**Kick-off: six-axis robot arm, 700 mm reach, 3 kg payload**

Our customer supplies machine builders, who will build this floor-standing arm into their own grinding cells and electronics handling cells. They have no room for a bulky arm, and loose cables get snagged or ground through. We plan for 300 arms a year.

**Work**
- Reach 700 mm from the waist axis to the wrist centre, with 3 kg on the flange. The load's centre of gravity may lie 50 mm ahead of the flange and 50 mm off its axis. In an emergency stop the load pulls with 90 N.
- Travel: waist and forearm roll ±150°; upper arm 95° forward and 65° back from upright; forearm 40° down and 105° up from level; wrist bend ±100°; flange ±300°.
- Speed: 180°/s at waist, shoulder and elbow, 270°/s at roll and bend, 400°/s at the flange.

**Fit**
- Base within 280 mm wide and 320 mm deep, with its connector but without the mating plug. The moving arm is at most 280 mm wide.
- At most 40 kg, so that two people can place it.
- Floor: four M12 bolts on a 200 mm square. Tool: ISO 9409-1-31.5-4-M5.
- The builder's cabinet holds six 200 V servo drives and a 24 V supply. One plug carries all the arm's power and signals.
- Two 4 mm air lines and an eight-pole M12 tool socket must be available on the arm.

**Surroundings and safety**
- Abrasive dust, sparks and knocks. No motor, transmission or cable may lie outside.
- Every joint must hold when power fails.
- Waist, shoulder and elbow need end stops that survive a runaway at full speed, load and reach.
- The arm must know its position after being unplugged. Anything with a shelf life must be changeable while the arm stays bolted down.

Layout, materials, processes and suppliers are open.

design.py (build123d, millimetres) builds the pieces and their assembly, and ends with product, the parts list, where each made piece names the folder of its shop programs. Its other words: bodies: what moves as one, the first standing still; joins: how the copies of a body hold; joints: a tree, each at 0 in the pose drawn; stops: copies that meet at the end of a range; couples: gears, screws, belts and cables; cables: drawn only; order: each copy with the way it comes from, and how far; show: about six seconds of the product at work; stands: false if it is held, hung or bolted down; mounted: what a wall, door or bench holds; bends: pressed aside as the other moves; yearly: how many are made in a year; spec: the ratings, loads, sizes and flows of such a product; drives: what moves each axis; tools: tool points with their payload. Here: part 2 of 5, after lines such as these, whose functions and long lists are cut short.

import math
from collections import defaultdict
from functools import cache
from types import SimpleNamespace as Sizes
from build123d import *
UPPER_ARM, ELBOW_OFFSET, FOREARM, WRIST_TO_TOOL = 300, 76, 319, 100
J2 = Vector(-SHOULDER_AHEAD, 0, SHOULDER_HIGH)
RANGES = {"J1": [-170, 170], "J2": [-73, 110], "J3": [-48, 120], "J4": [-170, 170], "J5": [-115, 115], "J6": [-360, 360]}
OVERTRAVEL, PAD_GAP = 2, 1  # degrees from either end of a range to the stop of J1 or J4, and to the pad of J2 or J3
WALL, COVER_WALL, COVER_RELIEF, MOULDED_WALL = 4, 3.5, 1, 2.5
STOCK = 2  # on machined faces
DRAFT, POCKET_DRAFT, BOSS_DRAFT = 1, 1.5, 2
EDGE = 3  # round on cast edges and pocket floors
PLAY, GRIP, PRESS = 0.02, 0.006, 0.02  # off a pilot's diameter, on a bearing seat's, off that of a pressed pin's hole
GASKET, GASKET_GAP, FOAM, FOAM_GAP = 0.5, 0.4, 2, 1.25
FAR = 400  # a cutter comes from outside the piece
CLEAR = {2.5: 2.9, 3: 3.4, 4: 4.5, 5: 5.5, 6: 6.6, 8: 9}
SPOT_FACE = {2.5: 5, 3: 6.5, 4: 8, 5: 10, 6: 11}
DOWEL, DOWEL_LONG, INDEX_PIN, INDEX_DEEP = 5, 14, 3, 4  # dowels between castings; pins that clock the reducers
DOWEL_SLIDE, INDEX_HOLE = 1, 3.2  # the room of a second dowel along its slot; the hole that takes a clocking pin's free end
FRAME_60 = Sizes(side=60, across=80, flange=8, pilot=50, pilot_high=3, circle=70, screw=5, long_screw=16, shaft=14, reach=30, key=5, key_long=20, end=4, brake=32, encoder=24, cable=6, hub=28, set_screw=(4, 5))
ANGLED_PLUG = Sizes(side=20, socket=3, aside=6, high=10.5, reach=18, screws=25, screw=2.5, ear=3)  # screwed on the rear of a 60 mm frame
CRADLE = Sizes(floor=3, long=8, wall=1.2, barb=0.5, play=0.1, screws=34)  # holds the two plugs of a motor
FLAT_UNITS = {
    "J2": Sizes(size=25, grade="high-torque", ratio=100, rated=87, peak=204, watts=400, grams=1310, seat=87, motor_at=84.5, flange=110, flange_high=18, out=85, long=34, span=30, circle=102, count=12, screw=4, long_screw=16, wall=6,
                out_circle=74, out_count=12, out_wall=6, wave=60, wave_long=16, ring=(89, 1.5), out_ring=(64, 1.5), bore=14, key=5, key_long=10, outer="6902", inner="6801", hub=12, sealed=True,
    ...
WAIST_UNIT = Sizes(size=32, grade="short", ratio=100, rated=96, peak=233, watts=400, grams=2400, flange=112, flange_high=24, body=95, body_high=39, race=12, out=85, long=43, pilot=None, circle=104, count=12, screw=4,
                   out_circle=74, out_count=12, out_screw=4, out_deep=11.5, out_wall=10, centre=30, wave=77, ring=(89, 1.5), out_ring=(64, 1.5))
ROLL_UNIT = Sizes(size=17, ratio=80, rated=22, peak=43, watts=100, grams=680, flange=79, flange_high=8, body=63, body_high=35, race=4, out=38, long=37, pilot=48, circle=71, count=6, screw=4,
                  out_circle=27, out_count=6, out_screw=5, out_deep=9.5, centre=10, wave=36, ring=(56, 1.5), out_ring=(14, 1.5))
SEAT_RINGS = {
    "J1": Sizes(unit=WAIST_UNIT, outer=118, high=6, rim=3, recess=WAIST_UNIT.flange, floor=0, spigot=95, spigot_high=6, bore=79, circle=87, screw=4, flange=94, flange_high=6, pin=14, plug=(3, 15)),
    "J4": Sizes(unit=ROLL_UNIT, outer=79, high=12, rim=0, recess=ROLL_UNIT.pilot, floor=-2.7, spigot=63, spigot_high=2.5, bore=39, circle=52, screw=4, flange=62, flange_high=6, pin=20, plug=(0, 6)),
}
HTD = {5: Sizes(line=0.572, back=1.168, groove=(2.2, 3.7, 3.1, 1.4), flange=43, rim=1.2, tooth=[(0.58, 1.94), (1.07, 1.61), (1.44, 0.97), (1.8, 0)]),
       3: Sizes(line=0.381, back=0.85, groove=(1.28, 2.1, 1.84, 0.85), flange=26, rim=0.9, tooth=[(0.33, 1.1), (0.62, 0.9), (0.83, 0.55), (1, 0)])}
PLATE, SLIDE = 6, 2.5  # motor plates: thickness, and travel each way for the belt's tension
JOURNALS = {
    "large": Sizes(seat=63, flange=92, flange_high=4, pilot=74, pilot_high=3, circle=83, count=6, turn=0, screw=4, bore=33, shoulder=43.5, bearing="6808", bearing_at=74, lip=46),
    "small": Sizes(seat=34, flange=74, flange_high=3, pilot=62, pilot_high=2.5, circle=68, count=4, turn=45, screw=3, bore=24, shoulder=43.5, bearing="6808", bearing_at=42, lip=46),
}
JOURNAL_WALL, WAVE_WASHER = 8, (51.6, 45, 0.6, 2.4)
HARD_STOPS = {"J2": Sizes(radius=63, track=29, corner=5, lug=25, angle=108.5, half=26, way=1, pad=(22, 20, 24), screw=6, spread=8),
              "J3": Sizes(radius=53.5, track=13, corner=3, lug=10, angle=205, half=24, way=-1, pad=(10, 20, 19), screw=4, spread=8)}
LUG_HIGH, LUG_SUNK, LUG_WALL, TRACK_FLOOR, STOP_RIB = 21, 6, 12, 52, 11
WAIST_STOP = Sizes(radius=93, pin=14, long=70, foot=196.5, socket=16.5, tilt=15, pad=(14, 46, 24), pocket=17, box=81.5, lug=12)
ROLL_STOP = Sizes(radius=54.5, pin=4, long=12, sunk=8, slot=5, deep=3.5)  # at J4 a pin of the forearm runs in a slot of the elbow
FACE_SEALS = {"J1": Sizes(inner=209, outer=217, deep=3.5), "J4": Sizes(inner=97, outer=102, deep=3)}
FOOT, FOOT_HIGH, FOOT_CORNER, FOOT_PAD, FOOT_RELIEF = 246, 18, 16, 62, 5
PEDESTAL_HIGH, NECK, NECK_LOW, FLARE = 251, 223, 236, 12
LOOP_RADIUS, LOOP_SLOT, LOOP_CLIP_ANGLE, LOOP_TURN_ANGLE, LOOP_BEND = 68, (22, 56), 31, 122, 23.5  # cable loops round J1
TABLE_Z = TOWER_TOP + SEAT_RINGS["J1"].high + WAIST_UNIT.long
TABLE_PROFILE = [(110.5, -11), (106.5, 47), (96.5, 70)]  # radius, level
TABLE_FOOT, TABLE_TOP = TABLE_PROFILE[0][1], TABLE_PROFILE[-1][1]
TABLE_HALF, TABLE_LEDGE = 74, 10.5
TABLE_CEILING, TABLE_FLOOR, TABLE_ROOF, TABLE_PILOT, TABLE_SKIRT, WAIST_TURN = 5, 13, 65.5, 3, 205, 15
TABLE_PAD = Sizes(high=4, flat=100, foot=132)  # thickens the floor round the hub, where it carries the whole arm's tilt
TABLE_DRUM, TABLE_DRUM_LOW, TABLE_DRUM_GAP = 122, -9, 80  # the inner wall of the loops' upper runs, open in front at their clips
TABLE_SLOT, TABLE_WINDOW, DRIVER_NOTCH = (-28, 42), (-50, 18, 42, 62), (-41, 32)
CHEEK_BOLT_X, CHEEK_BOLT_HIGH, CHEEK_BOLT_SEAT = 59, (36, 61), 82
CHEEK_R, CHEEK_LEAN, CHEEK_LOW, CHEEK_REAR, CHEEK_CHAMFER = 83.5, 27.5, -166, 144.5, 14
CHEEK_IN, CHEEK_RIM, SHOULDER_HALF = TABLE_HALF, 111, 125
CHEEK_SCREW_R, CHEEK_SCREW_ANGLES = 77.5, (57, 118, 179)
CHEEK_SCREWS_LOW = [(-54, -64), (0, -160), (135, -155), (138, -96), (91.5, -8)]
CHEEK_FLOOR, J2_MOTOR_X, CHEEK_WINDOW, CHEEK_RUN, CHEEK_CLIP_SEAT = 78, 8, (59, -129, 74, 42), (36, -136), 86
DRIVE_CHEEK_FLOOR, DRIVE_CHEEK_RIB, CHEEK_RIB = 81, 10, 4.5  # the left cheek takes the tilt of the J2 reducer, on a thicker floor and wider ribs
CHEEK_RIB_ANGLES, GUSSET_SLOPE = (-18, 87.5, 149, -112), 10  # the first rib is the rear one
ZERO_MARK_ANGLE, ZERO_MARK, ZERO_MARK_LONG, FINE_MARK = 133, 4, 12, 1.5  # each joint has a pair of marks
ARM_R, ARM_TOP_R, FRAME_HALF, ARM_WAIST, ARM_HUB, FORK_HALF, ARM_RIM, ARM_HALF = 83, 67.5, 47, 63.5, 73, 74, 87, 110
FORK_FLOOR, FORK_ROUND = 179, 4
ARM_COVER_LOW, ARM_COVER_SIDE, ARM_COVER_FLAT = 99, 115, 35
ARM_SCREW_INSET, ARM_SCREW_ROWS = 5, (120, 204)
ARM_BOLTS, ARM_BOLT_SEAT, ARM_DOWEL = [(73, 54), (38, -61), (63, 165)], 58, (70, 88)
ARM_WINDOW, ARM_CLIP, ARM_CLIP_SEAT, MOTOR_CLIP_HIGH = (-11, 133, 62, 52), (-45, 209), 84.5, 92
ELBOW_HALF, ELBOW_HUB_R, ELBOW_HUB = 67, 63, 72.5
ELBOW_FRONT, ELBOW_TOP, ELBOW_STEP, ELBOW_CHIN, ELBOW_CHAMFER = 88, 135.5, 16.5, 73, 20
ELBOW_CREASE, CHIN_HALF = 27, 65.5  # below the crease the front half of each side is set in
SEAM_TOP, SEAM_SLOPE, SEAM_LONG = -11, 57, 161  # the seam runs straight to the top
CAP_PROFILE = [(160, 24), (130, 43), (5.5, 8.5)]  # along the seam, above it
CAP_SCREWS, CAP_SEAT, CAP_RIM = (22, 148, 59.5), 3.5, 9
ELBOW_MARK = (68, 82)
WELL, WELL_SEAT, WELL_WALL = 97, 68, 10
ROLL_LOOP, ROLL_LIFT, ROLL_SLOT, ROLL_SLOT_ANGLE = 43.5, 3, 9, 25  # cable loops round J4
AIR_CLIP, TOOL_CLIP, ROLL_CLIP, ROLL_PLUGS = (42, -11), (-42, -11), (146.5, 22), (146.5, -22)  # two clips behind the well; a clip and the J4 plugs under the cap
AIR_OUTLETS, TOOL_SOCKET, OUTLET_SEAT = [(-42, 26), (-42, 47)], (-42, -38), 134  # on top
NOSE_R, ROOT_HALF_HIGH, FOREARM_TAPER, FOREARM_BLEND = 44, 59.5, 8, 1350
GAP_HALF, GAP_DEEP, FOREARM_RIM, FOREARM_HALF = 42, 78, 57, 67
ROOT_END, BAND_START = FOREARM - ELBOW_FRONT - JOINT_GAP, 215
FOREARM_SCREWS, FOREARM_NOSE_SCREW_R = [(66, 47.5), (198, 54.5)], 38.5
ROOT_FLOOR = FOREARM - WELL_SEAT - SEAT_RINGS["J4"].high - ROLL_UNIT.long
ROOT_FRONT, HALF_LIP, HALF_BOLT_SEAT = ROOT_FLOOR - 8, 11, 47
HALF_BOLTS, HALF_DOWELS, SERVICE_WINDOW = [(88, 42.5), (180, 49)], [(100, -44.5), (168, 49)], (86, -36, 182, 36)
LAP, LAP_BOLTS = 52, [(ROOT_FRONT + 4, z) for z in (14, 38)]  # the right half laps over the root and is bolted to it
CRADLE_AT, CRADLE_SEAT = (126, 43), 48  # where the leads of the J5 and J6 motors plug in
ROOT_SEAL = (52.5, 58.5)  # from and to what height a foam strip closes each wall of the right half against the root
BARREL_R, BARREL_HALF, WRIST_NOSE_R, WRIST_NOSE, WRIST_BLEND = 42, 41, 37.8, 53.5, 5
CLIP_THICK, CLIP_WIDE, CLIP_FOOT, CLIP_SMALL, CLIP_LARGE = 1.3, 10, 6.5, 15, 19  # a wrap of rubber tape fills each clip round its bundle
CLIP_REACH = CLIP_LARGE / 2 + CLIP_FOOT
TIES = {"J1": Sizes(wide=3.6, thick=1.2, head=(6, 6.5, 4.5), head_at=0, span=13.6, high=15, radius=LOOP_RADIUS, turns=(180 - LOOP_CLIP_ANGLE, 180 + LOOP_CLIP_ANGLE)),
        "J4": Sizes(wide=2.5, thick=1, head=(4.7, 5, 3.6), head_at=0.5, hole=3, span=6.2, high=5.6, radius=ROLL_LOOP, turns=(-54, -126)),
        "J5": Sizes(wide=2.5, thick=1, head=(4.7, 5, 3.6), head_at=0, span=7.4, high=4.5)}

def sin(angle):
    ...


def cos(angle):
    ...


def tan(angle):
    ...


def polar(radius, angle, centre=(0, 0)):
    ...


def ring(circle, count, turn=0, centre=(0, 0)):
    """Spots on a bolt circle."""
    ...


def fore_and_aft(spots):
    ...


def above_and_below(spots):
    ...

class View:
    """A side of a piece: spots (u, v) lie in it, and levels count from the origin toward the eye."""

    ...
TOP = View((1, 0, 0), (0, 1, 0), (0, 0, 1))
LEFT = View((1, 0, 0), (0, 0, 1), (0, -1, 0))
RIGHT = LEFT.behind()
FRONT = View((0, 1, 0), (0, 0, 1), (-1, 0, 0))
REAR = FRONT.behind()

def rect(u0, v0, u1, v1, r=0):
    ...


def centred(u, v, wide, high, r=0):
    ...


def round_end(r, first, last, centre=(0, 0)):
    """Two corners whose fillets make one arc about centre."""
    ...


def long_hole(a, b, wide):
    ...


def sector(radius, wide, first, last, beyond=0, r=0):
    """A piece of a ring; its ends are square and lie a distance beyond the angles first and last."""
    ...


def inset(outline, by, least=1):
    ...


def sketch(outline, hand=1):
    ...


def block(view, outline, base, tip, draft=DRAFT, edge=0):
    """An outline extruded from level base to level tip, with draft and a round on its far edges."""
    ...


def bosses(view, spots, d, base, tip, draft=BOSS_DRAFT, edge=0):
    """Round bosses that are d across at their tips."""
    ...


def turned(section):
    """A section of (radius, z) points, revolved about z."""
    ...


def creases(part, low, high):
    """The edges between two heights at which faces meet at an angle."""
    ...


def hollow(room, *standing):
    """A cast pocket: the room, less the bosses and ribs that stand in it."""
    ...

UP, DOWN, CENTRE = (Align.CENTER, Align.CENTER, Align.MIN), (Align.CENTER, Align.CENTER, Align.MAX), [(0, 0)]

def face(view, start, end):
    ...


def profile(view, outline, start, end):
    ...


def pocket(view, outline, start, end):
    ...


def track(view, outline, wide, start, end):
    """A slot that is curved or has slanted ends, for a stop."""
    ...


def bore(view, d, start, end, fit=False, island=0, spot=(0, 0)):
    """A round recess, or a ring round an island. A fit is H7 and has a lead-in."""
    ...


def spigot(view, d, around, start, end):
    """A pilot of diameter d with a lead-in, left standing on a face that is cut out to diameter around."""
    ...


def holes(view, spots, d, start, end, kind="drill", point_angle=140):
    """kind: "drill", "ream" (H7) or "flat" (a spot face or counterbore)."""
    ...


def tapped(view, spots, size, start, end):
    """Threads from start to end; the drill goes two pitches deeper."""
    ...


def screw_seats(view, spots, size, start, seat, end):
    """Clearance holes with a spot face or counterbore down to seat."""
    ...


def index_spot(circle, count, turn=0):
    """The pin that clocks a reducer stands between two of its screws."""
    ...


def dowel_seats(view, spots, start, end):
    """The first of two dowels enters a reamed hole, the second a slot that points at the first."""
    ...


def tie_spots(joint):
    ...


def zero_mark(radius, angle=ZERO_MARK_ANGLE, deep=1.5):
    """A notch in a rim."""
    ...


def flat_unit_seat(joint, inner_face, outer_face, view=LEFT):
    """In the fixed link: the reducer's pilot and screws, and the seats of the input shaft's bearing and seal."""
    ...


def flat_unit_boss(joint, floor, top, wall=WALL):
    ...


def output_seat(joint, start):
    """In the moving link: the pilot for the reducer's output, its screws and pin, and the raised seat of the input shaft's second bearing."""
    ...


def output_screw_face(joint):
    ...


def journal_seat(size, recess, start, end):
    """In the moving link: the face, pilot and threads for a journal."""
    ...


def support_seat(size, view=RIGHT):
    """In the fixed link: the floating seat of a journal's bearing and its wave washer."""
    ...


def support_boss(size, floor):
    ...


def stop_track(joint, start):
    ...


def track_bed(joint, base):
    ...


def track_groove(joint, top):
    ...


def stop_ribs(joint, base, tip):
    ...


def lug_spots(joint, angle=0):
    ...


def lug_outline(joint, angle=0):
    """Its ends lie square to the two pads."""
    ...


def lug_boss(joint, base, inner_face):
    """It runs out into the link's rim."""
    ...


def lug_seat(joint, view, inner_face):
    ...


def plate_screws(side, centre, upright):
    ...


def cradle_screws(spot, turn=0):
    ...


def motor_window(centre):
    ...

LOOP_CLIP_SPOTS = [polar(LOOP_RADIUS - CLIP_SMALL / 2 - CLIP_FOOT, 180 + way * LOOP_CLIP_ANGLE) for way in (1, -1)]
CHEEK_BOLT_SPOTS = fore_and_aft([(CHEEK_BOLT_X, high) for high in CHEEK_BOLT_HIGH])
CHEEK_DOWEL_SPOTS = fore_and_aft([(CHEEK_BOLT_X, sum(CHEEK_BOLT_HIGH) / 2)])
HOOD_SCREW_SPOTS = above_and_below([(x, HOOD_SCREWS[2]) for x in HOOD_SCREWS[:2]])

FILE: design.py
def table_cone(wall, low, high):
    (r0, z0), (r1, z1), (r2, z2) = TABLE_PROFILE
    radius = lambda z: r1 - wall + (z - z1) * ((r0 - r1) / (z0 - z1) if z < z1 else (r2 - r1) / (z2 - z1))
    return turned([(0, low), *((radius(z), z) for z in sorted({low, min(z1, high), high})), (0, high)])


@cache
def turntable_outside():
    with BuildPart() as body:
        add(table_cone(0, TABLE_FOOT - STOCK, TABLE_TOP + STOCK))
        flat = block(TOP, rect(-FOOT, TABLE_HALF + 1.5, FOOT, FOOT), TABLE_TOP + STOCK + 1, TABLE_LEDGE + 1.5)
        with PolarLocations(0, 2):
            add(flat, mode=Mode.SUBTRACT)
    return body.part


@cache
def turntable_rooms():
    """The cores: the cable well's ceiling, and the motor's chamber."""
    unit, low, radius = WAIST_UNIT, TABLE_FOOT - STOCK - 1, WAIST_STOP.radius
    hub = hollow(bosses(TOP, CENTRE, unit.out + 2 * WALL, TABLE_CEILING + 1, -TABLE_PILOT - STOCK), bosses(TOP, CENTRE, unit.out - 2 * STOCK - 1, low, -STOCK))
    lug = block(TOP, rect(-NECK, -WAIST_STOP.lug / 2, WAIST_STOP.pin / 2 + 2 - radius, WAIST_STOP.lug / 2, 2), TABLE_CEILING + 1, low - 1, 0)
    drum = hollow(bosses(TOP, CENTRE, TABLE_DRUM, TABLE_CEILING + 1, TABLE_DRUM_LOW, DRAFT), bosses(TOP, CENTRE, TABLE_DRUM - 2 * WALL, low, TABLE_CEILING + 2, DRAFT),
                  block(TOP, rect(-NECK, -TABLE_DRUM_GAP / 2, 0, TABLE_DRUM_GAP / 2), low, TABLE_CEILING + 2))
    with BuildPart() as under:
        add(hollow(bosses(TOP, CENTRE, TABLE_SKIRT, low, TABLE_CEILING, DRAFT, 2), hub, lug, drum))
        add(bosses(TOP, CENTRE, unit.out_ring[0] - 2 * WALL, low, TABLE_CEILING + TABLE_PAD.high, edge=2))
        fillet(under.edges().sort_by_distance((0, unit.out / 2 + WALL, TABLE_CEILING))[0], EDGE)
    with BuildPart() as chamber:
        add(table_cone(WALL, TABLE_FLOOR, TABLE_ROOF))
        add(block(TOP, centred(0, 0, FOOT, 2 * (TABLE_HALF - WALL)), 0, FOOT, 0), mode=Mode.INTERSECT)
        with Locations((0, 0, TABLE_FLOOR)):
            Cone(TABLE_PAD.foot / 2, TABLE_PAD.flat / 2, TABLE_PAD.high, align=UP, mode=Mode.SUBTRACT)
        for side in (LEFT, RIGHT):
            for x, _ in CHEEK_DOWEL_SPOTS:
                add(block(side, rect(x - 7.5, CHEEK_BOLT_HIGH[0] - 8, x + 7.5, TABLE_TOP + 5, 6), TABLE_HALF, TABLE_HALF - 19, edge=2), mode=Mode.SUBTRACT)
        add(bosses(TOP, LOOP_CLIP_SPOTS, 12, TABLE_FLOOR - 1, TABLE_FLOOR + 4, edge=2) + bosses(TOP, HOOD_SCREW_SPOTS, 10, TABLE_TOP, TABLE_ROOF - 2.5, edge=1), mode=Mode.SUBTRACT)
        add(block(TOP, rect(TABLE_SLOT[0] + STOCK, -TABLE_HALF + 8, TABLE_SLOT[1] - STOCK, TABLE_HALF - 8, 10), TABLE_ROOF - 1, TABLE_TOP + STOCK + 1))
    return under.part, chamber.part


@cache
def make_turntable():
    unit, seal, pad = WAIST_UNIT, FACE_SEALS["J1"], TABLE_FLOOR + TABLE_PAD.high
    with BuildPart() as table:
        add(turntable_outside())
        add(turntable_rooms(), mode=Mode.SUBTRACT)
        face(TOP, TABLE_FOOT - STOCK, TABLE_FOOT)
        bore(TOP, seal.outer, TABLE_FOOT, TABLE_FOOT + seal.deep, island=seal.inner)
        bore(TOP, unit.out + 3 * WALL, -TABLE_PILOT - STOCK, -TABLE_PILOT)
        bore(TOP, unit.out, -TABLE_PILOT, 0, fit=True)
        pocket(TOP, centred(-LOOP_RADIUS + 1, 0, *LOOP_SLOT, 10), TABLE_CEILING, TABLE_FLOOR + 5)
        for angle in (0, 180):  # the rear notch pairs with the pedestal's, the front one with the gauge on the zero block
            pocket(TOP, zero_mark(TABLE_PROFILE[0][0], angle, 0.8), TABLE_FOOT, TABLE_FOOT + 8)
        tapped(TOP, LOOP_CLIP_SPOTS, 4, TABLE_CEILING, TABLE_CEILING + 8)
        holes(TOP, ring(unit.out_circle, unit.out_count, WAIST_TURN), CLEAR[unit.screw], 0, pad + 1)
        holes(TOP, index_spot(unit.out_circle, unit.out_count, WAIST_TURN), INDEX_PIN - PRESS, 0, INDEX_DEEP, "ream")
        face(TOP, TABLE_TOP + STOCK, TABLE_TOP)
        pocket(TOP, rect(TABLE_SLOT[0], -TABLE_HALF - 14, TABLE_SLOT[1], TABLE_HALF + 14), TABLE_TOP, TABLE_WINDOW[3] - 8)
        pocket(TOP, rect(DRIVER_NOTCH[0], -DRIVER_NOTCH[1], 0, DRIVER_NOTCH[1], 9), TABLE_TOP, TABLE_ROOF - 1)
        holes(TOP, ring(unit.out_circle, unit.out_count, WAIST_TURN), SPOT_FACE[unit.screw], pad, unit.out_wall, "flat")
        tapped(TOP, HOOD_SCREW_SPOTS, 4, TABLE_TOP, TABLE_ROOF - 4)
        for side in (LEFT, RIGHT):
            pocket(side, rect(-FOOT / 2, TABLE_LEDGE, FOOT / 2, TABLE_TOP + 20), TABLE_PROFILE[0][0], TABLE_HALF)
            pocket(side, rect(*TABLE_WINDOW, 8), TABLE_HALF, TABLE_HALF - WALL - 1)
            tapped(side, CHEEK_BOLT_SPOTS, 6, TABLE_HALF, TABLE_HALF - 14)
            holes(side, CHEEK_DOWEL_SPOTS, DOWEL - PRESS, TABLE_HALF, TABLE_HALF - DOWEL_LONG / 2, "ream")
    return table.part


# ================================================================ covers and gaskets
def cover_casting(view, outline, spots, size, rim, top):
    """A shallow tray, parted at its plate, with a boss for each rim screw."""
    open_end, floor = rim + GASKET_GAP - STOCK, top - COVER_WALL
    with BuildPart() as cover:
        add(block(view, outline, top - EDGE, open_end))
        add(block(view, outline, top - EDGE, top, edge=EDGE - 0.1))
        room = block(view, inset(outline, COVER_WALL + (floor - open_end) * tan(DRAFT), 3), open_end - 1, floor, POCKET_DRAFT, 2)
        add(hollow(room, bosses(view, spots, SPOT_FACE[size] + 5, floor + 1, open_end - 2)), mode=Mode.SUBTRACT)
    return cover.part


def outward(outline, spot):
    """The way from a rim screw to the nearest edge."""
    edge = sketch(outline).face().outer_wire().distance_to_with_closest_points(Vector(*spot))[1]
    return (edge - Vector(*spot)).normalized()


def screw_notch(outline, spot, size):
    """The screw heads lie in notches that are open to the edge."""
    way = outward(outline, spot)
    return long_hole(spot, (spot[0] + 8 * way.X, spot[1] + 8 * way.Y), SPOT_FACE[size] + 0.5)


def cover_seat(top, size):
    return top - size - 0.5


def machined_cover(view, outline, spots, size, rim, top, relief=None):
    """relief is milled out inside, over shaft ends and pulleys."""
    seat = cover_seat(top, size)
    with BuildPart() as cover:
        add(cover_casting(view, outline, spots, size, rim, top))
        face(view, rim - STOCK, rim + GASKET_GAP)
        if relief:
            pocket(view, relief, top - COVER_WALL, top - COVER_WALL + COVER_RELIEF)
        for spot in spots:
            pocket(view, screw_notch(outline, spot, size), top, seat)
        holes(view, spots, CLEAR[size], seat, rim - 1)
    return cover.part


def gasket(outline, spots, size, wide=WALL, thick=GASKET):
    with BuildPart() as sheet:
        with BuildSketch():
            add(sketch(outline))
            add(sketch(inset(outline, wide, 3)), mode=Mode.SUBTRACT)
            with Locations(spots):
                Circle(CLEAR[size] / 2 + 3)
            add(sketch(inset(outline, 0.3)), mode=Mode.INTERSECT)
            with Locations(spots):
                Circle(CLEAR[size] / 2, mode=Mode.SUBTRACT)
        extrude(amount=thick)
    return sheet.part


# ================================================================ shoulder
def on_cheek_edge(way, u=None, v=None):
    """A point of the cheek's leaning rear (1) or front (-1) edge."""
    return (u, (way * CHEEK_R - u * cos(CHEEK_LEAN)) / sin(CHEEK_LEAN)) if v is None else ((way * CHEEK_R - v * sin(CHEEK_LEAN)) / cos(CHEEK_LEAN), v)


CHEEK = [*round_end(CHEEK_R, CHEEK_LEAN, CHEEK_LEAN + 180), (*on_cheek_edge(-1, v=CHEEK_LOW), 12), (CHEEK_REAR - CHEEK_CHAMFER, CHEEK_LOW, 8), (CHEEK_REAR, CHEEK_LOW + CHEEK_CHAMFER, 8), (*on_cheek_edge(1, u=CHEEK_REAR), 12)]
CHEEK_TOP = inset(CHEEK, (CHEEK_RIM - CHEEK_IN) * tan(DRAFT))
CHEEK_SCREWS = [polar(CHEEK_SCREW_R, angle) for angle in CHEEK_SCREW_ANGLES] + CHEEK_SCREWS_LOW
CHEEK_BOLTS, CHEEK_DOWELS = [[(u - J2.X, v + TABLE_Z - J2.Z) for u, v in spots] for spots in (CHEEK_BOLT_SPOTS, CHEEK_DOWEL_SPOTS)]
J2_BELT_ANGLE = -math.degrees(math.acos((J2_MOTOR_X - J2.X) / FLAT_UNITS["J2"].centres))
J2_MOTOR = polar(FLAT_UNITS["J2"].centres, J2_BELT_ANGLE)
CHEEK_CLIP_TURN = math.degrees(math.atan2(CHEEK_RUN[1], CHEEK_RUN[0])) + 90
CHEEK_CLIP = polar(CLIP_REACH, CHEEK_CLIP_TURN, (CHEEK_RUN[0] / 2, CHEEK_RUN[1] / 2))


def cheek_rib(angle, wide):
    return long_hole(polar(20, angle), polar(130, angle), wide)


def cheek_gusset(root):
    """The left cheek's rear rib rises to the top of the reducer's boss, so that they meet without a notch."""
    unit = FLAT_UNITS["J2"]
    top = unit.seat + unit.wall + 1
    with BuildPart() as gusset:
        add(block(LEFT, cheek_rib(CHEEK_RIB_ANGLES[0], DRIVE_CHEEK_RIB), root, top, BOSS_DRAFT))
        add(bosses(LEFT, CENTRE, unit.flange + 3 * WALL, root, top, 90 - GUSSET_SLOPE), mode=Mode.INTERSECT)
    return gusset.part


@cache
def cheek_casting(side):
    """A plate with a rim, open to the outside."""
    top, root = CHEEK_RIM + STOCK, CHEEK_FLOOR - 1
    floor, rib = (DRIVE_CHEEK_FLOOR, DRIVE_CHEEK_RIB) if side is LEFT else (CHEEK_FLOOR, CHEEK_RIB)
    standing = [bosses(side, CHEEK_SCREWS, 10, root, top + 2, POCKET_DRAFT)]
    standing += [block(side, centred(u, v, 18, 42, 8), root, CHEEK_BOLT_SEAT + STOCK, BOSS_DRAFT, 1) for u, v in CHEEK_DOWELS]
    standing += [block(side, cheek_rib(angle, rib), root, CHEEK_FLOOR + 9, BOSS_DRAFT, 1) for angle in CHEEK_RIB_ANGLES]
    if side is LEFT:
        unit = FLAT_UNITS["J2"]
        standing += [*flat_unit_boss("J2", root, unit.seat + unit.hub + STOCK), bosses(side, plate_screws(60, J2_MOTOR, True), 10, root, unit.motor_at + STOCK), cheek_gusset(root)]
    else:
        standing += [support_boss("large", root), lug_boss("J2", root, CHEEK_IN), bosses(side, [CHEEK_CLIP], 11, root, CHEEK_CLIP_SEAT + STOCK)]
    with BuildPart() as cheek:
        add(block(side, CHEEK, CHEEK_IN - STOCK, top))
        add(hollow(block(side, inset(CHEEK_TOP, WALL - 0.4, 4), top + 1, floor, DRAFT, EDGE), *standing), mode=Mode.SUBTRACT)
    return cheek.part


def cheek_recess():
    """The cored recess for the J2 reducer."""
    unit = FLAT_UNITS["J2"]
    return bosses(LEFT, CENTRE, unit.flange - 2 * STOCK - 1, CHEEK_IN - STOCK - 1, unit.seat - STOCK, edge=EDGE)[0]


def cheek_faces(side):
    face(side, CHEEK_IN - STOCK, CHEEK_IN)
    dowel_seats(side, CHEEK_DOWELS, CHEEK_IN, CHEEK_BOLT_SEAT + STOCK + 1)
    face(side, CHEEK_RIM + STOCK, CHEEK_RIM)
    tapped(side, CHEEK_SCREWS, 4, CHEEK_RIM, CHEEK_RIM - 9)
    screw_seats(side, CHEEK_BOLTS, 6, CHEEK_BOLT_SEAT + STOCK, CHEEK_BOLT_SEAT, CHEEK_IN - 1)


@cache
def make_left_cheek():
    unit = FLAT_UNITS["J2"]
    with BuildPart() as cheek:
        add(cheek_casting(LEFT))
        add(cheek_recess(), mode=Mode.SUBTRACT)
        cheek_faces(LEFT)
        bore(LEFT, 44, unit.seat + unit.hub + STOCK, unit.seat + unit.hub)
        flat_unit_seat("J2", CHEEK_IN, unit.seat + unit.wall + 1)
        holes(LEFT, plate_screws(60, J2_MOTOR, True), 14, unit.motor_at + STOCK, unit.motor_at, "flat")
        tapped(LEFT, plate_screws(60, J2_MOTOR, True), 4, CHEEK_IN, unit.motor_at + 2)
        pocket(LEFT, motor_window(J2_MOTOR), CHEEK_IN, unit.motor_at + STOCK + 1)
        pocket(LEFT, zero_mark(CHEEK_R), CHEEK_IN, CHEEK_IN + ZERO_MARK_LONG)
    return cheek.part


@cache
def make_right_cheek():
    with BuildPart() as cheek:
        add(cheek_casting(RIGHT))
        cheek_faces(RIGHT)
        support_seat("large")
        lug_seat("J2", RIGHT, CHEEK_IN)
        pocket(RIGHT, centred(*CHEEK_WINDOW, 10), CHEEK_IN, CHEEK_BOLT_SEAT + STOCK + 1)
        pocket(RIGHT, centred(J2_MOTOR[0], J2_MOTOR[1] + ANGLED_PLUG.aside, ANGLED_PLUG.side + 6, ANGLED_PLUG.screws + 12, 5), CHEEK_IN, CHEEK_FLOOR + 1)
        holes(RIGHT, [CHEEK_CLIP], 14, CHEEK_CLIP_SEAT + STOCK, CHEEK_CLIP_SEAT, "flat")
        tapped(RIGHT, [CHEEK_CLIP], 4, CHEEK_IN, CHEEK_CLIP_SEAT + 2)
    return cheek.part


@cache
def make_left_shoulder_cover():
    return machined_cover(LEFT, CHEEK_TOP, CHEEK_SCREWS, 4, CHEEK_RIM, SHOULDER_HALF)


@cache
def make_right_shoulder_cover():
    return machined_cover(RIGHT, CHEEK_TOP, CHEEK_SCREWS, 4, CHEEK_RIM, SHOULDER_HALF)


@cache
def make_shoulder_gasket():
    return gasket(CHEEK_TOP, CHEEK_SCREWS, 4)


# ================================================================ upper arm
ARM_TAPER = math.degrees(math.asin((ARM_R - ARM_TOP_R) / UPPER_ARM))
ELBOW_SPOT = (0, UPPER_ARM)
AT_ELBOW = Pos(0, 0, UPPER_ARM)


def arm_half_wide(v):
    return (ARM_R - v * sin(ARM_TAPER)) / cos(ARM_TAPER)


ARM_FOOT, ARM_HEAD = round_end(ARM_R, 180 - ARM_TAPER, 360 + ARM_TAPER), round_end(ARM_TOP_R, ARM_TAPER, 180 - ARM_TAPER, ELBOW_SPOT)
ARM_FRAME = [*ARM_FOOT, (arm_half_wide(FORK_FLOOR), FORK_FLOOR, 4), (-arm_half_wide(FORK_FLOOR), FORK_FLOOR, 4)]
ARM_PAD = [*ARM_HEAD, (-arm_half_wide(ARM_COVER_SIDE), ARM_COVER_SIDE, 6), (-ARM_COVER_FLAT, ARM_COVER_LOW, 10), (ARM_COVER_FLAT, ARM_COVER_LOW, 10), (arm_half_wide(ARM_COVER_SIDE), ARM_COVER_SIDE, 6)]
ARM_COVER = inset(ARM_PAD, 0.3)
ARM_SCREWS = fore_and_aft([(arm_half_wide(v) - ARM_SCREW_INSET - 0.3, v) for v in (*ARM_SCREW_ROWS, UPPER_ARM)]) + [(0, UPPER_ARM + ARM_TOP_R - ARM_SCREW_INSET - 0.3)]
ARM_BOLT_SPOTS, ARM_DOWEL_SPOTS = fore_and_aft(ARM_BOLTS), fore_and_aft([ARM_DOWEL])
J3_MOTOR = (0, UPPER_ARM - FLAT_UNITS["J3"].centres)

MOTOR_CLIP = (FRAME_60.cable / 2 + CLIP_FOOT - ANGLED_PLUG.aside, MOTOR_CLIP_HIGH)
ARM_PARTING = ARM_WAIST - EDGE


def arm_columns(side, wide, base, tip):
    """A column for each bolt and dowel, drawn out into the wall."""
    return [block(side, long_hole((u, v), (1.15 * u, v if v > 0 else 1.15 * v), wide), base, tip) for u, v in ARM_BOLT_SPOTS + ARM_DOWEL_SPOTS]


def fork_gap():
    return block(FRONT, rect(-FORK_HALF, FORK_FLOOR, FORK_HALF, FAR, FORK_ROUND), -FAR, FAR, 0)


@cache
def arm_plate_casting(side):
    """A plate that steps out to one prong of the elbow fork."""
    joint, top, web, prong = FRAME_HALF - STOCK, ARM_RIM + STOCK, ARM_WAIST - WALL, FORK_HALF + WALL
    slope = (ARM_COVER_SIDE - ARM_COVER_LOW) / (arm_half_wide(ARM_COVER_SIDE) - ARM_COVER_FLAT)
    step = [(120, -120, 5), (120, ARM_COVER_LOW + (120 - ARM_COVER_FLAT) * slope, 5), (ARM_COVER_FLAT, ARM_COVER_LOW, 10)]
    hub = hollow(bosses(side, CENTRE, 2 * ARM_R - 3, ARM_WAIST - 1.5, ARM_HUB + STOCK), bosses(side, CENTRE, 2 * (ARM_R - WALL) - (4 if side is LEFT else 7), ARM_HUB + STOCK + 1, ARM_WAIST - 2))
    inside = [arm_columns(side, 14, web + 1, joint - 2)]
    bay = [bosses(side, ARM_SCREWS, 10, ARM_WAIST - 1, top + 2, POCKET_DRAFT)]
    if side is LEFT:
        unit = FLAT_UNITS["J3"]
        inside += [bosses(side, CENTRE, FLAT_UNITS["J2"].out + 2 * WALL, web + 1, output_screw_face("J2") - STOCK, edge=1)]
        bay += [[AT_ELBOW * s for s in group] for group in flat_unit_boss("J3", prong - 1, top)] + [bosses(side, plate_screws(60, J3_MOTOR, True), 10, ARM_WAIST - 1, unit.motor_at + STOCK)]
    else:
        journal = JOURNALS["large"]
        inside += [bosses(side, CENTRE, journal.flange + 2, web + 1, journal.seat - JOURNAL_WALL, edge=1), track_bed("J2", web + 1), stop_ribs("J2", web + 1, TRACK_FLOOR - WALL + 1), bosses(side, [MOTOR_CLIP], 10, web + 1, joint - 2)]
        inside += [block(side, long_hole((u, v), (1.1 * u, 0), 12), web + 1, TRACK_FLOOR - WALL + 0.5) for u, v in ARM_BOLT_SPOTS[:2]]  # webs from the track's bed to the walls
        bay += [[AT_ELBOW * s for s in (*support_boss("large", prong - 1), lug_boss("J3", prong - 1, FORK_HALF))], bosses(side, [ARM_CLIP], 11, prong - 1, ARM_CLIP_SEAT + STOCK)]
    lower_bay = [(arm_half_wide(FORK_FLOOR), FORK_FLOOR + 0.5, 9), (-arm_half_wide(FORK_FLOOR), FORK_FLOOR + 0.5, 9), *ARM_PAD[2:]]
    with BuildPart() as plate:
        add(block(side, ARM_FOOT + ARM_HEAD, ARM_PARTING, joint))
        add(block(side, ARM_FOOT + ARM_HEAD, ARM_PARTING, top))
        add(block(side, step + [(-u, v, r) for u, v, r in step[::-1]], top + 1, ARM_WAIST, edge=EDGE), mode=Mode.SUBTRACT)
        fillet([edge for edge in creases(plate.part, -FAR, ARM_COVER_SIDE + 2) if ARM_PARTING + 1 < side.eye.dot(edge @ 0.5) < top - 1], EDGE - 0.5)
        add(hub)
        if side is RIGHT:
            add(bosses(side, CENTRE, journal.flange + 4, ARM_WAIST - 1, journal.seat + STOCK) + stop_ribs("J2", ARM_WAIST - 1, ARM_HUB + STOCK))
            add(track_groove("J2", ARM_WAIST), mode=Mode.SUBTRACT)
        add(fork_gap(), mode=Mode.SUBTRACT)
        add(hollow(block(side, inset(ARM_FRAME, WALL, 5), joint - 1, web, POCKET_DRAFT, EDGE), *inside), mode=Mode.SUBTRACT)
        add(hollow(block(side, inset(ARM_PAD, WALL, 4), top + 1, prong, POCKET_DRAFT, 2), *bay), mode=Mode.SUBTRACT)
        add(hollow(block(side, inset(lower_bay, WALL + 0.5, 4), top + 1, ARM_WAIST, POCKET_DRAFT, EDGE), *bay), mode=Mode.SUBTRACT)
    return plate.part


def arm_plate_faces(side):
    face(side, FRAME_HALF - STOCK, FRAME_HALF)
    dowel_seats(side, ARM_DOWEL_SPOTS, FRAME_HALF, FRAME_HALF + DOWEL_LONG / 2 + 0.5)
    face(side, ARM_RIM + STOCK, ARM_RIM)
    bore(side, 2 * ARM_R + 6, ARM_HUB + STOCK, ARM_HUB, island=2 * ARM_R - 32 if side is LEFT else JOURNALS["large"].flange - 2 * WALL)
    tapped(side, ARM_SCREWS, 4, ARM_RIM, ARM_RIM - 8.5)
    screw_seats(side, ARM_BOLT_SPOTS, 5, ARM_WAIST, ARM_BOLT_SEAT, FRAME_HALF - 1)


@cache
def make_left_arm_plate():
    elbow, at_elbow = FLAT_UNITS["J3"], LEFT.about((0, 0, UPPER_ARM))
    with BuildPart() as plate:
        add(arm_plate_casting(LEFT))
        arm_plate_faces(LEFT)
        output_seat("J2", ARM_WAIST)
        flat_unit_seat("J3", FORK_HALF, elbow.seat + elbow.wall + 1, at_elbow)
        holes(LEFT, plate_screws(60, J3_MOTOR, True), 14, elbow.motor_at + STOCK, elbow.motor_at, "flat")
        tapped(LEFT, plate_screws(60, J3_MOTOR, True), 4, elbow.motor_at, elbow.motor_at - 9)
        pocket(LEFT, motor_window(J3_MOTOR), elbow.motor_at, ARM_WAIST - WALL - EDGE - 1)
        pocket(LEFT, zero_mark(ARM_R - 1.5), ARM_HUB, ARM_WAIST + 2)
        pocket(at_elbow, zero_mark(ARM_TOP_R, 90, 1.2), ARM_RIM, FORK_HALF - 1)
    return plate.part


@cache
def make_right_arm_plate():
    journal, elbow = JOURNALS["large"], RIGHT.about((0, 0, UPPER_ARM))
    with BuildPart() as plate:
        add(arm_plate_casting(RIGHT))
        arm_plate_faces(RIGHT)
        journal_seat("large", journal.flange + 6, ARM_HUB, journal.seat - 10)
        stop_track("J2", ARM_HUB)
        support_seat("large", elbow)
        lug_seat("J3", elbow, FORK_HALF)
        pocket(RIGHT, centred(*ARM_WINDOW, 10), ARM_WAIST, ARM_WAIST - WALL - 1)
        holes(RIGHT, [ARM_CLIP], 14, ARM_CLIP_SEAT + STOCK, ARM_CLIP_SEAT, "flat")
        tapped(RIGHT, [ARM_CLIP], 4, ARM_CLIP_SEAT, FORK_HALF - 2)
        tapped(RIGHT, [MOTOR_CLIP], 4, FRAME_HALF, FRAME_HALF + 8.5)
    return plate.part


@cache
def make_stop_lug(joint):
    """It lies about the joint's axis, with z = 0 on the floor of its pocket."""
    stop, high = HARD_STOPS[joint], LUG_SUNK + LUG_HIGH
    with BuildPart() as lug:
        with Locations((stop.radius, 0, 0)):
            Box(2 * stop.lug, stop.radius, 4 * high)
        face(TOP, -2 * high, 0)
        profile(TOP.behind(), inset(lug_outline(joint), 2 * PLAY, 2), 0, -high)
        tapped(TOP, lug_spots(joint), stop.screw, 0, 12)
        face(TOP, 2 * high, high)
    return lug.part


@cache
def arm_frame_casting():
    """A ring of wall between the two plates, with a column for each bolt and dowel."""
    with BuildPart() as half:
        add(block(LEFT, inset(ARM_FRAME, -0.5), 0, FRAME_HALF + STOCK))
        add(hollow(block(LEFT, inset(ARM_FRAME, WALL - 0.3, 4), FRAME_HALF + STOCK + 1, -0.5), *arm_columns(LEFT, 12, -1, FRAME_HALF + STOCK + 2)), mode=Mode.SUBTRACT)
        mirror(about=Plane.XZ)
    return half.part


@cache
def make_arm_frame():
    with BuildPart() as frame:
        add(arm_frame_casting())
        for side in (LEFT, RIGHT):
            face(side, FRAME_HALF + STOCK, FRAME_HALF)
            tapped(side, ARM_BOLT_SPOTS, 5, FRAME_HALF, FRAME_HALF - 11)
            holes(side, ARM_DOWEL_SPOTS, DOWEL - PRESS, FRAME_HALF, FRAME_HALF - DOWEL_LONG / 2, "ream")
    return frame.part


@cache
def arm_cover_room():
    rim, floor = ARM_RIM + GASKET_GAP, ARM_HALF - MOULDED_WALL
    return hollow(block(LEFT, inset(ARM_COVER, MOULDED_WALL + 0.5, 3), rim - 1, floor, POCKET_DRAFT, 1), bosses(LEFT, ARM_SCREWS, SPOT_FACE[4] + 3.5, floor + 1, rim - 2))


@cache
def make_arm_cover():
    """A moulding."""
    rim, seat = ARM_RIM + GASKET_GAP, cover_seat(ARM_HALF, 4)
    with BuildPart() as cover:
        add(block(LEFT, ARM_COVER, rim, ARM_HALF, POCKET_DRAFT, EDGE))
        add(arm_cover_room(), mode=Mode.SUBTRACT)
        add([block(LEFT, screw_notch(ARM_COVER, spot, 4), ARM_HALF + 1, seat) for spot in ARM_SCREWS], mode=Mode.SUBTRACT)
        add(bosses(LEFT, ARM_SCREWS, CLEAR[4], seat + 1, rim - 1, DRAFT / 2), mode=Mode.SUBTRACT)
    return cover.part


@cache
def make_arm_gasket():
    return gasket(ARM_COVER, ARM_SCREWS, 4)


# ================================================================ elbow
SEAM = View((cos(SEAM_SLOPE), 0, -sin(SEAM_SLOPE)), (0, 1, 0), (sin(SEAM_SLOPE), 0, cos(SEAM_SLOPE)), (SEAM_TOP, 0, ELBOW_TOP - 1))
ROLL = FRONT.about((0, 0, ELBOW_OFFSET))
CAP_OUTLINE = rect(0, -ELBOW_HALF, SEAM_LONG, ELBOW_HALF, 4)
CAP_SCREW_SPOTS = above_and_below([(s, CAP_SCREWS[2]) for s in CAP_SCREWS[:2]])
CAP_OPENING = rect(CAP_SCREWS[0] + 7, -ELBOW_HALF + CAP_RIM + 2, CAP_SCREWS[1] - 7, ELBOW_HALF - CAP_RIM - 2, 12)
ROLL_SLOTS = [long_hole((0, -ROLL_LOOP), polar(ROLL_LOOP, -90 + way * ROLL_SLOT_ANGLE), ROLL_SLOT) for way in (1, -1)]
WELL_FLOOR, STOP_TRACK = WALL + 1, 2 * HARD_STOPS["J3"].radius + HARD_STOPS["J3"].track


def elbow_outline(stock):
    seam = lambda z: SEAM_TOP + (ELBOW_TOP - 1 - z) / tan(SEAM_SLOPE) + stock / sin(SEAM_SLOPE)
    rear = SEAM_TOP + SEAM_LONG * cos(SEAM_SLOPE) + 1
    return [(-ELBOW_CHIN + ELBOW_CHAMFER, -ELBOW_CHIN, 8), (rear - ELBOW_CHAMFER, -ELBOW_CHIN, 8), (rear, -ELBOW_CHIN + ELBOW_CHAMFER, 8), (rear, ELBOW_TOP - 1 - (rear - seam(ELBOW_TOP - 1)) * tan(SEAM_SLOPE), 6),
            (seam(ELBOW_TOP), ELBOW_TOP, 6), (-ELBOW_FRONT - stock, ELBOW_TOP, 5), (-ELBOW_FRONT - stock, ELBOW_STEP, 5), (-ELBOW_CHIN, ELBOW_STEP, 3), (-ELBOW_CHIN, -ELBOW_CHIN + ELBOW_CHAMFER, 8)]


@cache
def elbow_outside():
    unit, journal = FLAT_UNITS["J3"], JOURNALS["large"]
    with BuildPart() as body:
        for side in (LEFT, RIGHT):
            add(block(side, elbow_outline(STOCK + 1), 0, CHIN_HALF, edge=EDGE))
            add(block(side, elbow_outline(STOCK + 1), 0, ELBOW_HALF, edge=EDGE) - block(side, rect(-FAR / 4, -FAR / 4, 0, ELBOW_CREASE), ELBOW_HALF + 1, -1))
            add(bosses(side, CENTRE, 2 * ELBOW_HUB_R, CHIN_HALF - 1, ELBOW_HUB + STOCK))
        add(bosses(LEFT, CENTRE, 2 * (ELBOW_HUB_R - WALL) - 1, ELBOW_HUB + STOCK + 1, ELBOW_HALF - 0.5), mode=Mode.SUBTRACT)
        add(bosses(LEFT, CENTRE, unit.flange + 3, ELBOW_HALF, unit.seat - unit.flange_high - 1.5, edge=1), mode=Mode.SUBTRACT)
        add(bosses(LEFT, CENTRE, unit.out - 2 * STOCK - 1, ELBOW_HALF, unit.seat - unit.span + STOCK, edge=EDGE), mode=Mode.SUBTRACT)
        add(hollow(bosses(RIGHT, CENTRE, STOP_TRACK - 2 * STOCK, ELBOW_HUB + STOCK + 1, journal.seat + STOCK, edge=2), stop_ribs("J3", journal.seat, ELBOW_HUB + STOCK + 2)), mode=Mode.SUBTRACT)
        add(track_groove("J3", journal.seat + STOCK), mode=Mode.SUBTRACT)
    return body.part


@cache
def elbow_room():
    """The core: the room inside, its three openings and the well for the J4 cable loops."""
    unit, roll, journal = FLAT_UNITS["J3"], ROLL_UNIT, JOURNALS["large"]
    inner = inset(elbow_outline(-2), WALL + 0.6, 4)
    with BuildPart() as room:
        add(block(LEFT, inner, -ELBOW_HALF + WALL, ELBOW_HALF - WALL, 0))
        add([block(side, rect(-FAR / 4, -FAR / 4, WALL, ELBOW_CREASE + WALL), ELBOW_HALF, CHIN_HALF - WALL, 0) for side in (LEFT, RIGHT)], mode=Mode.SUBTRACT)
        add(bosses(LEFT, CENTRE, unit.flange + 2 * WALL + 3, ELBOW_HALF, unit.seat - unit.flange_high - WALL - 2, edge=2), mode=Mode.SUBTRACT)
        add(bosses(LEFT, CENTRE, unit.out + 2 * WALL, ELBOW_HALF, output_screw_face("J3") - STOCK, edge=2), mode=Mode.SUBTRACT)
        add(bosses(RIGHT, CENTRE, 2 * ELBOW_HUB_R + 4, ELBOW_HALF, journal.seat - WALL, edge=2), mode=Mode.SUBTRACT)
        add(bosses(RIGHT, CENTRE, journal.flange + 2, ELBOW_HALF, journal.seat - JOURNAL_WALL, edge=2) + [track_bed("J3", ELBOW_HALF)] + stop_ribs("J3", ELBOW_HALF, TRACK_FLOOR - WALL + 1), mode=Mode.SUBTRACT)
        add(bosses(ROLL, CENTRE, WELL + 3 * WALL + 1, ELBOW_FRONT, WELL_SEAT - WELL_FLOOR, 0, 2) + bosses(ROLL, CENTRE, roll.flange + 2, ELBOW_FRONT, WELL_SEAT - WELL_WALL, 0, 2), mode=Mode.SUBTRACT)
        add(bosses(ROLL, [AIR_CLIP, TOOL_CLIP], 12, WELL_SEAT, WELL_SEAT - WELL_WALL, 0), mode=Mode.SUBTRACT)
        add(bosses(SEAM, CAP_SCREW_SPOTS, 14, 0, -14, 0, 2), mode=Mode.SUBTRACT)
        add(bosses(TOP, AIR_OUTLETS + [TOOL_SOCKET], 24, ELBOW_TOP, OUTLET_SEAT - 8, edge=2), mode=Mode.SUBTRACT)
        add(block(SEAM, CAP_OPENING, -10, STOCK + 3, 0))
        add(bosses(RIGHT, CENTRE, journal.pilot - 2 * STOCK, journal.seat - 12, journal.seat + STOCK + 1, 0))
        add(bosses(ROLL, CENTRE, SEAT_RINGS["J4"].spigot - 2 * STOCK, WELL_SEAT - WELL_WALL - 1, ELBOW_FRONT, 0))
        add(bosses(ROLL, CENTRE, WELL - 2 * STOCK, ELBOW_FRONT + STOCK + 2, WELL_SEAT + STOCK, 0, 2))
    return room.part


@cache
def make_elbow_housing():
    unit, roll, journal = FLAT_UNITS["J3"], ROLL_UNIT, JOURNALS["large"]
    screw_face, swing = output_screw_face("J3"), RANGES["J4"][1] + OVERTRAVEL
    with BuildPart() as elbow:
        add(elbow_outside())
        add(elbow_room(), mode=Mode.SUBTRACT)
        for side in (LEFT, RIGHT):
            face(side, ELBOW_HUB + STOCK, ELBOW_HUB)
        output_seat("J3", unit.seat - unit.flange_high - 1.5)
        pocket(LEFT, long_hole((0, ELBOW_MARK[0]), (0, ELBOW_MARK[1]), ZERO_MARK), ELBOW_HALF, ELBOW_HALF - 1)
        journal_seat("large", journal.flange + 2, ELBOW_HUB, journal.seat - 10)
        stop_track("J3", ELBOW_HUB)
        pocket(RIGHT, long_hole((-ELBOW_FRONT - 5, ELBOW_OFFSET), (ZERO_MARK_LONG - ELBOW_FRONT, ELBOW_OFFSET), ZERO_MARK), ELBOW_HALF, ELBOW_HALF - 1)
        bore(LEFT, unit.out_circle + SPOT_FACE[unit.screw] + 1, screw_face - STOCK, screw_face, island=unit.out_circle - 32)
        face(ROLL, ELBOW_FRONT + STOCK + 1, ELBOW_FRONT)
        bore(ROLL, WELL, ELBOW_FRONT, WELL_SEAT)
        track(ROLL, sector(ROLL_STOP.radius, ROLL_STOP.slot, -swing, swing, ROLL_STOP.pin / 2, 1.5), ROLL_STOP.slot, ELBOW_FRONT, ELBOW_FRONT - ROLL_STOP.deep)
        bore(ROLL, SEAT_RINGS["J4"].spigot, WELL_SEAT, WELL_SEAT - WELL_WALL - 1, fit=True)
        tapped(ROLL, ring(roll.circle, roll.count) + [AIR_CLIP, TOOL_CLIP], roll.screw, WELL_SEAT, WELL_SEAT - WELL_WALL - 2)
        for slot in ROLL_SLOTS:
            pocket(ROLL, slot, WELL_SEAT, WELL_SEAT - WELL_WALL - 1)
        holes(ROLL, tie_spots("J4"), TIES["J4"].hole, WELL_SEAT, WELL_SEAT - WELL_WALL - 1)
        holes(ROLL.turned(), index_spot(roll.circle, roll.count), INDEX_HOLE, WELL_SEAT, WELL_SEAT - INDEX_DEEP - 0.5)
        holes(TOP, AIR_OUTLETS, 18, ELBOW_TOP, OUTLET_SEAT, "flat")
        holes(TOP, [TOOL_SOCKET], 22, ELBOW_TOP, OUTLET_SEAT, "flat")
        tapped(TOP, AIR_OUTLETS, 12, OUTLET_SEAT, OUTLET_SEAT - 11)
        tapped(TOP, [TOOL_SOCKET], 16, OUTLET_SEAT, OUTLET_SEAT - 12)
        face(SEAM, STOCK + 1, 0)
        tapped(SEAM, CAP_SCREW_SPOTS + [ROLL_CLIP], 4, 0, -8.5)
        tapped(SEAM, cradle_screws(ROLL_PLUGS, 90), 3, 0, -8.5)
    return elbow.part


def cap_form(wall):
    low = GASKET_GAP - bool(wall)
    side = [(-0.5, low - 8, 0), (SEAM_LONG + 0.5, low - 8, 0), (*CAP_PROFILE[0], 5), (*CAP_PROFILE[1], 5), (*CAP_PROFILE[2], 4), (-0.5, 0, 0)]
    with BuildPart() as form:
        add(block(TOP, inset(CAP_OUTLINE, wall, 3), low, FOOT / 4))
        add(block(LEFT, inset(side, wall, 0.5), -FOOT, FOOT, 0), mode=Mode.INTERSECT)
    return form.part


@cache
def cap_room():
    wells = [block(TOP, long_hole((s, y), (s, 1.2 * y), SPOT_FACE[4] + 2 * MOULDED_WALL + 1), FOOT / 4, -STOCK) for s, y in CAP_SCREW_SPOTS]
    return hollow(cap_form(MOULDED_WALL), wells)


@cache
def make_elbow_cap():
    """A moulding, drawn with its rim down; x runs down the seam."""
    with BuildPart() as cap:
        add(cap_form(0))
        add(cap_room(), mode=Mode.SUBTRACT)
        add(bosses(TOP, CAP_SCREW_SPOTS, SPOT_FACE[4], FOOT / 4, CAP_SEAT, DRAFT), mode=Mode.SUBTRACT)
        add(bosses(TOP, CAP_SCREW_SPOTS, CLEAR[4], CAP_SEAT + 1, 0, DRAFT), mode=Mode.SUBTRACT)
    return cap.part


@cache
def make_cap_gasket():
    return gasket(CAP_OUTLINE, CAP_SCREW_SPOTS, 4, CAP_RIM - 2)


# ================================================================ forearm
ROOT = REAR  # levels count back from J5
FOREARM_KNEE = (ROOT_HALF_HIGH * cos(FOREARM_TAPER) - NOSE_R) / sin(FOREARM_TAPER)
FOREARM_SCREW_SPOTS = [polar(FOREARM_NOSE_SCREW_R, angle) for angle in (90, 180, 270)] + above_and_below(FOREARM_SCREWS)
HALF_BOLT_SPOTS, LAP_BOLT_SPOTS, CRADLE_SPOTS = above_and_below(HALF_BOLTS), above_and_below(LAP_BOLTS), above_and_below([CRADLE_AT])
J5_MOTOR = (FLAT_UNITS["J5"].centres, 0)


def forearm_outline(end, r=0):
    blend = min(FOREARM_BLEND, (end - r - 1 - FOREARM_KNEE) / tan(FOREARM_TAPER / 2))
    return [*round_end(NOSE_R, 90 + FOREARM_TAPER, 270 - FOREARM_TAPER), (FOREARM_KNEE, -ROOT_HALF_HIGH, blend), (end, -ROOT_HALF_HIGH, r), (end, ROOT_HALF_HIGH, r), (FOREARM_KNEE, ROOT_HALF_HIGH, blend)]


FOREARM_COVER = inset(forearm_outline(BAND_START + 0.5, 4), 1)


def forearm_bay(side, *standing):
    top = FOREARM_RIM + STOCK
    outline = inset(forearm_outline(ROOT_FRONT - 0.5, 9), WALL + 0.5, 4)
    return hollow(block(side, outline, top + 1, GAP_HALF + WALL, POCKET_DRAFT, 2), bosses(side, FOREARM_SCREW_SPOTS, 8.5, GAP_HALF, top + 2), *standing)


def forearm_gap():
    """All that lies between the left plate and the right side, ahead of the root."""
    return block(TOP, rect(-FAR, -GAP_HALF + STOCK, ROOT_FRONT - STOCK, FAR), -FAR, FAR, 0)


@cache
def left_forearm_outside():
    unit = FLAT_UNITS["J5"]
    with BuildPart() as body:
        for side, rim in ((LEFT, FOREARM_RIM), (RIGHT, LAP)):
            add(block(side, forearm_outline(ROOT_END + STOCK + 1, 4), 0, FOREARM_HALF, edge=EDGE))
            add(block(side, rect(-FAR / 4, -FAR / 4, BAND_START - STOCK, FAR / 4), FOREARM_HALF + 1, rim + STOCK), mode=Mode.SUBTRACT)
        pads = bosses(LEFT, HALF_BOLT_SPOTS + HALF_DOWELS + plate_screws(40, J5_MOTOR, False), 11, GAP_HALF, HALF_BOLT_SEAT + 3, edge=1)
        add(forearm_bay(LEFT, *flat_unit_boss("J5", GAP_HALF, unit.seat + unit.hub + STOCK, WALL + 2), pads), mode=Mode.SUBTRACT)
    return body.part


@cache
def root_room():
    """The core: the cup in which the J4 reducer and the cable loops turn."""
    floor = ROOT_FLOOR + STOCK
    with BuildPart() as room:
        add(block(ROOT, rect(WALL - FOREARM_RIM, WALL + 1 - ROOT_HALF_HIGH, WELL / 2 - STOCK + 0.5, ROOT_HALF_HIGH - WALL - 1, 26), ROOT_END - WALL - 1, floor, 0, 2))
        add(bosses(ROOT, CENTRE, WELL - 2 * STOCK, ROOT_END - WALL - 2, ROOT_END + STOCK + 2, 0))
        add(bosses(ROOT, CENTRE, ROLL_UNIT.centre + 2 * STOCK, floor - 1, floor + 3), mode=Mode.SUBTRACT)
    return room.part


@cache
def make_left_forearm_half():
    unit, roll, seal = FLAT_UNITS["J5"], ROLL_UNIT, FACE_SEALS["J4"]
    with BuildPart() as half:
        add(left_forearm_outside())
        add([forearm_gap(), root_room()], mode=Mode.SUBTRACT)
        for side, rim in ((LEFT, FOREARM_RIM), (RIGHT, LAP)):
            pocket(side, rect(-NOSE_R - 30, -ROOT_HALF_HIGH - 30, BAND_START, ROOT_HALF_HIGH + 30), FOREARM_HALF, rim)
        tapped(LEFT, FOREARM_SCREW_SPOTS, 3, FOREARM_RIM, FOREARM_RIM - 7)
        holes(RIGHT, above_and_below(FOREARM_SCREWS[1:]), CLEAR[3], LAP, LAP - 2)
        tapped(RIGHT, LAP_BOLT_SPOTS, 4, LAP, LAP - 10.5)
        pocket(RIGHT, long_hole((ROOT_END - 8, 0), (ROOT_END + 5, 0), ZERO_MARK), FOREARM_HALF, FOREARM_HALF - 1)
        pocket(LEFT, zero_mark(NOSE_R, 90, 1), FOREARM_RIM, GAP_HALF - 1)
        for front, start in ((ROOT_FRONT - 18, -LAP), (-NOSE_R - 30, GAP_HALF - STOCK)):
            pocket(LEFT, rect(front, -ROOT_HALF_HIGH - 30, ROOT_FRONT, ROOT_HALF_HIGH + 30), start, GAP_HALF)
        bore(LEFT, 34, unit.seat + unit.hub + STOCK, unit.seat + unit.hub)
        flat_unit_seat("J5", GAP_HALF, unit.seat + unit.wall + 1)
        pocket(LEFT, long_hole((J5_MOTOR[0] - SLIDE, 0), (J5_MOTOR[0] + SLIDE, 0), HTD[unit.pitch].flange + 4), GAP_HALF + WALL, GAP_HALF - 1)
        tapped(LEFT, plate_screws(40, J5_MOTOR, False), 4, HALF_BOLT_SEAT + 3, GAP_HALF - 2)
        screw_seats(LEFT, HALF_BOLT_SPOTS, 4, HALF_BOLT_SEAT + 3, HALF_BOLT_SEAT, GAP_HALF - 1)
        holes(LEFT, HALF_DOWELS, DOWEL - PRESS, HALF_BOLT_SEAT + 3, GAP_HALF - 1, "ream")
        face(ROOT, ROOT_END + STOCK + 1, ROOT_END)
        bore(ROOT, WELL, ROOT_END, ROOT_END - WALL - 2)
        bore(ROOT, seal.outer, ROOT_END, ROOT_END - seal.deep)
        spigot(ROOT, roll.centre - PLAY, WELL, ROOT_FLOOR + 3, ROOT_FLOOR)
        holes(FRONT.turned(), index_spot(roll.out_circle, roll.out_count), INDEX_PIN - PRESS, -ROOT_FLOOR, INDEX_DEEP - ROOT_FLOOR, "ream")
        holes(ROOT, [(ROLL_STOP.radius, 0)], ROLL_STOP.pin - PRESS, ROOT_END, ROOT_END - ROLL_STOP.sunk, "ream")
        holes(ROOT, ring(roll.out_circle, roll.out_count), CLEAR[roll.out_screw], ROOT_FLOOR, ROOT_FRONT - 1)
        for slot in ROLL_SLOTS:
            pocket(ROOT, slot, ROOT_FLOOR, ROOT_FRONT - 1)
        holes(ROOT, tie_spots("J4"), TIES["J4"].hole, ROOT_FLOOR, ROOT_FRONT - 1)
    return half.part


@cache
def right_forearm_outside():
    with BuildPart() as body:
        outline = forearm_outline(ROOT_END, 4)
        add(block(RIGHT, outline, 0, FOREARM_RIM + STOCK))
        add(block(RIGHT, outline, 0, -GAP_HALF - STOCK))
        ends, lap = [rect(-FAR / 4, -FAR / 4, end + STOCK + 1, FAR / 4) for end in (ROOT_FRONT, BAND_START - 1)]
        add(block(RIGHT, ends, 0, FOREARM_HALF) + block(RIGHT, ends, 0, -FOREARM_HALF) + block(RIGHT, lap, LAP - STOCK, FOREARM_HALF), mode=Mode.INTERSECT)
        pads = [block(RIGHT, long_hole(*cradle_screws(spot), CRADLE.long + 1), GAP_HALF, CRADLE_SEAT + STOCK, BOSS_DRAFT, 1) for spot in CRADLE_SPOTS]
        add(forearm_bay(RIGHT, support_boss("small", GAP_HALF), pads), mode=Mode.SUBTRACT)
    return body.part


@cache
def right_forearm_rooms():
    """The cores: the wrist's gap, and the room for the J5 motor with a lip for the left half's screws."""
    gap = hollow(block(TOP, rect(-FAR / 4, -FAR / 4, GAP_DEEP, GAP_HALF, FORK_ROUND), -FAR / 4, FAR / 4, 0), bosses(RIGHT, CENTRE, 2 * BARREL_R, GAP_HALF + 1, GAP_HALF - STOCK))
    lip = -GAP_HALF + HALF_LIP
    with BuildPart() as room:
        add(block(RIGHT, inset(forearm_outline(ROOT_END), WALL + 0.5), -GAP_HALF - STOCK - 1, GAP_HALF, 0))
        add(block(RIGHT, rect(GAP_DEEP + WALL, -FAR / 4, ROOT_FRONT + STOCK + 2, FAR / 4), -FAR / 4, FAR / 4, 0), mode=Mode.INTERSECT)
        for u, v in HALF_BOLT_SPOTS + HALF_DOWELS:
            add(block(RIGHT, long_hole((u, v), (u, 1.3 * v), 13), -GAP_HALF - STOCK - 2, lip + 2, edge=2), mode=Mode.SUBTRACT)
    return gap, room.part

@cache
def make_right_forearm_half():
    with BuildPart() as half:
        add(right_forearm_outside())
        add(right_forearm_rooms(), mode=Mode.SUBTRACT)
        face(RIGHT, FOREARM_RIM + STOCK, FOREARM_RIM)
        tapped(RIGHT, FOREARM_SCREW_SPOTS, 3, FOREARM_RIM, FOREARM_RIM - 8.5)
        holes(RIGHT, LAP_BOLT_SPOTS, CLEAR[4], FOREARM_RIM, LAP - STOCK - 1)
        for spot in CRADLE_SPOTS:
            pocket(RIGHT, long_hole(*cradle_screws(spot), CRADLE.long + 4), CRADLE_SEAT + STOCK, CRADLE_SEAT)
            tapped(RIGHT, cradle_screws(spot), 3, CRADLE_SEAT, GAP_HALF - 1.5)
        pocket(RIGHT, rect(*SERVICE_WINDOW, 8), GAP_HALF + WALL, GAP_HALF - 1)
        face(RIGHT, -GAP_HALF - STOCK, -GAP_HALF)
        bore(RIGHT, 2 * BARREL_R + 2, GAP_HALF - STOCK, GAP_HALF)
        support_seat("small")
        tapped(RIGHT, HALF_BOLT_SPOTS, 4, -GAP_HALF, -GAP_HALF + 9)
        dowel_seats(RIGHT, HALF_DOWELS, -GAP_HALF, -GAP_HALF + DOWEL_LONG / 2 + 0.5)
        pocket(RIGHT, rect(ROOT_FRONT - FOAM_GAP, -ROOT_HALF_HIGH - 30, BAND_START + 30, ROOT_HALF_HIGH + 30), -GAP_HALF, LAP)
        face(ROOT, BAND_START + STOCK, BAND_START - 0.2)
    return half.part


@cache
def make_root_seal():
    """Closed-cell foam, stuck on the root where a wall of the right half ends."""
    return flat_plate(centred(0, 0, GAP_HALF + LAP, ROOT_SEAL[1] - ROOT_SEAL[0]), FOAM)


@cache
def make_forearm_cover():
    return machined_cover(LEFT, FOREARM_COVER, FOREARM_SCREW_SPOTS, 3, FOREARM_RIM, FOREARM_HALF, long_hole((0, 0), J5_MOTOR, HTD[FLAT_UNITS["J5"].pitch].flange + 8))


@cache
def make_forearm_gasket():
    return gasket(FOREARM_COVER, FOREARM_SCREW_SPOTS, 3, WALL - 0.5)
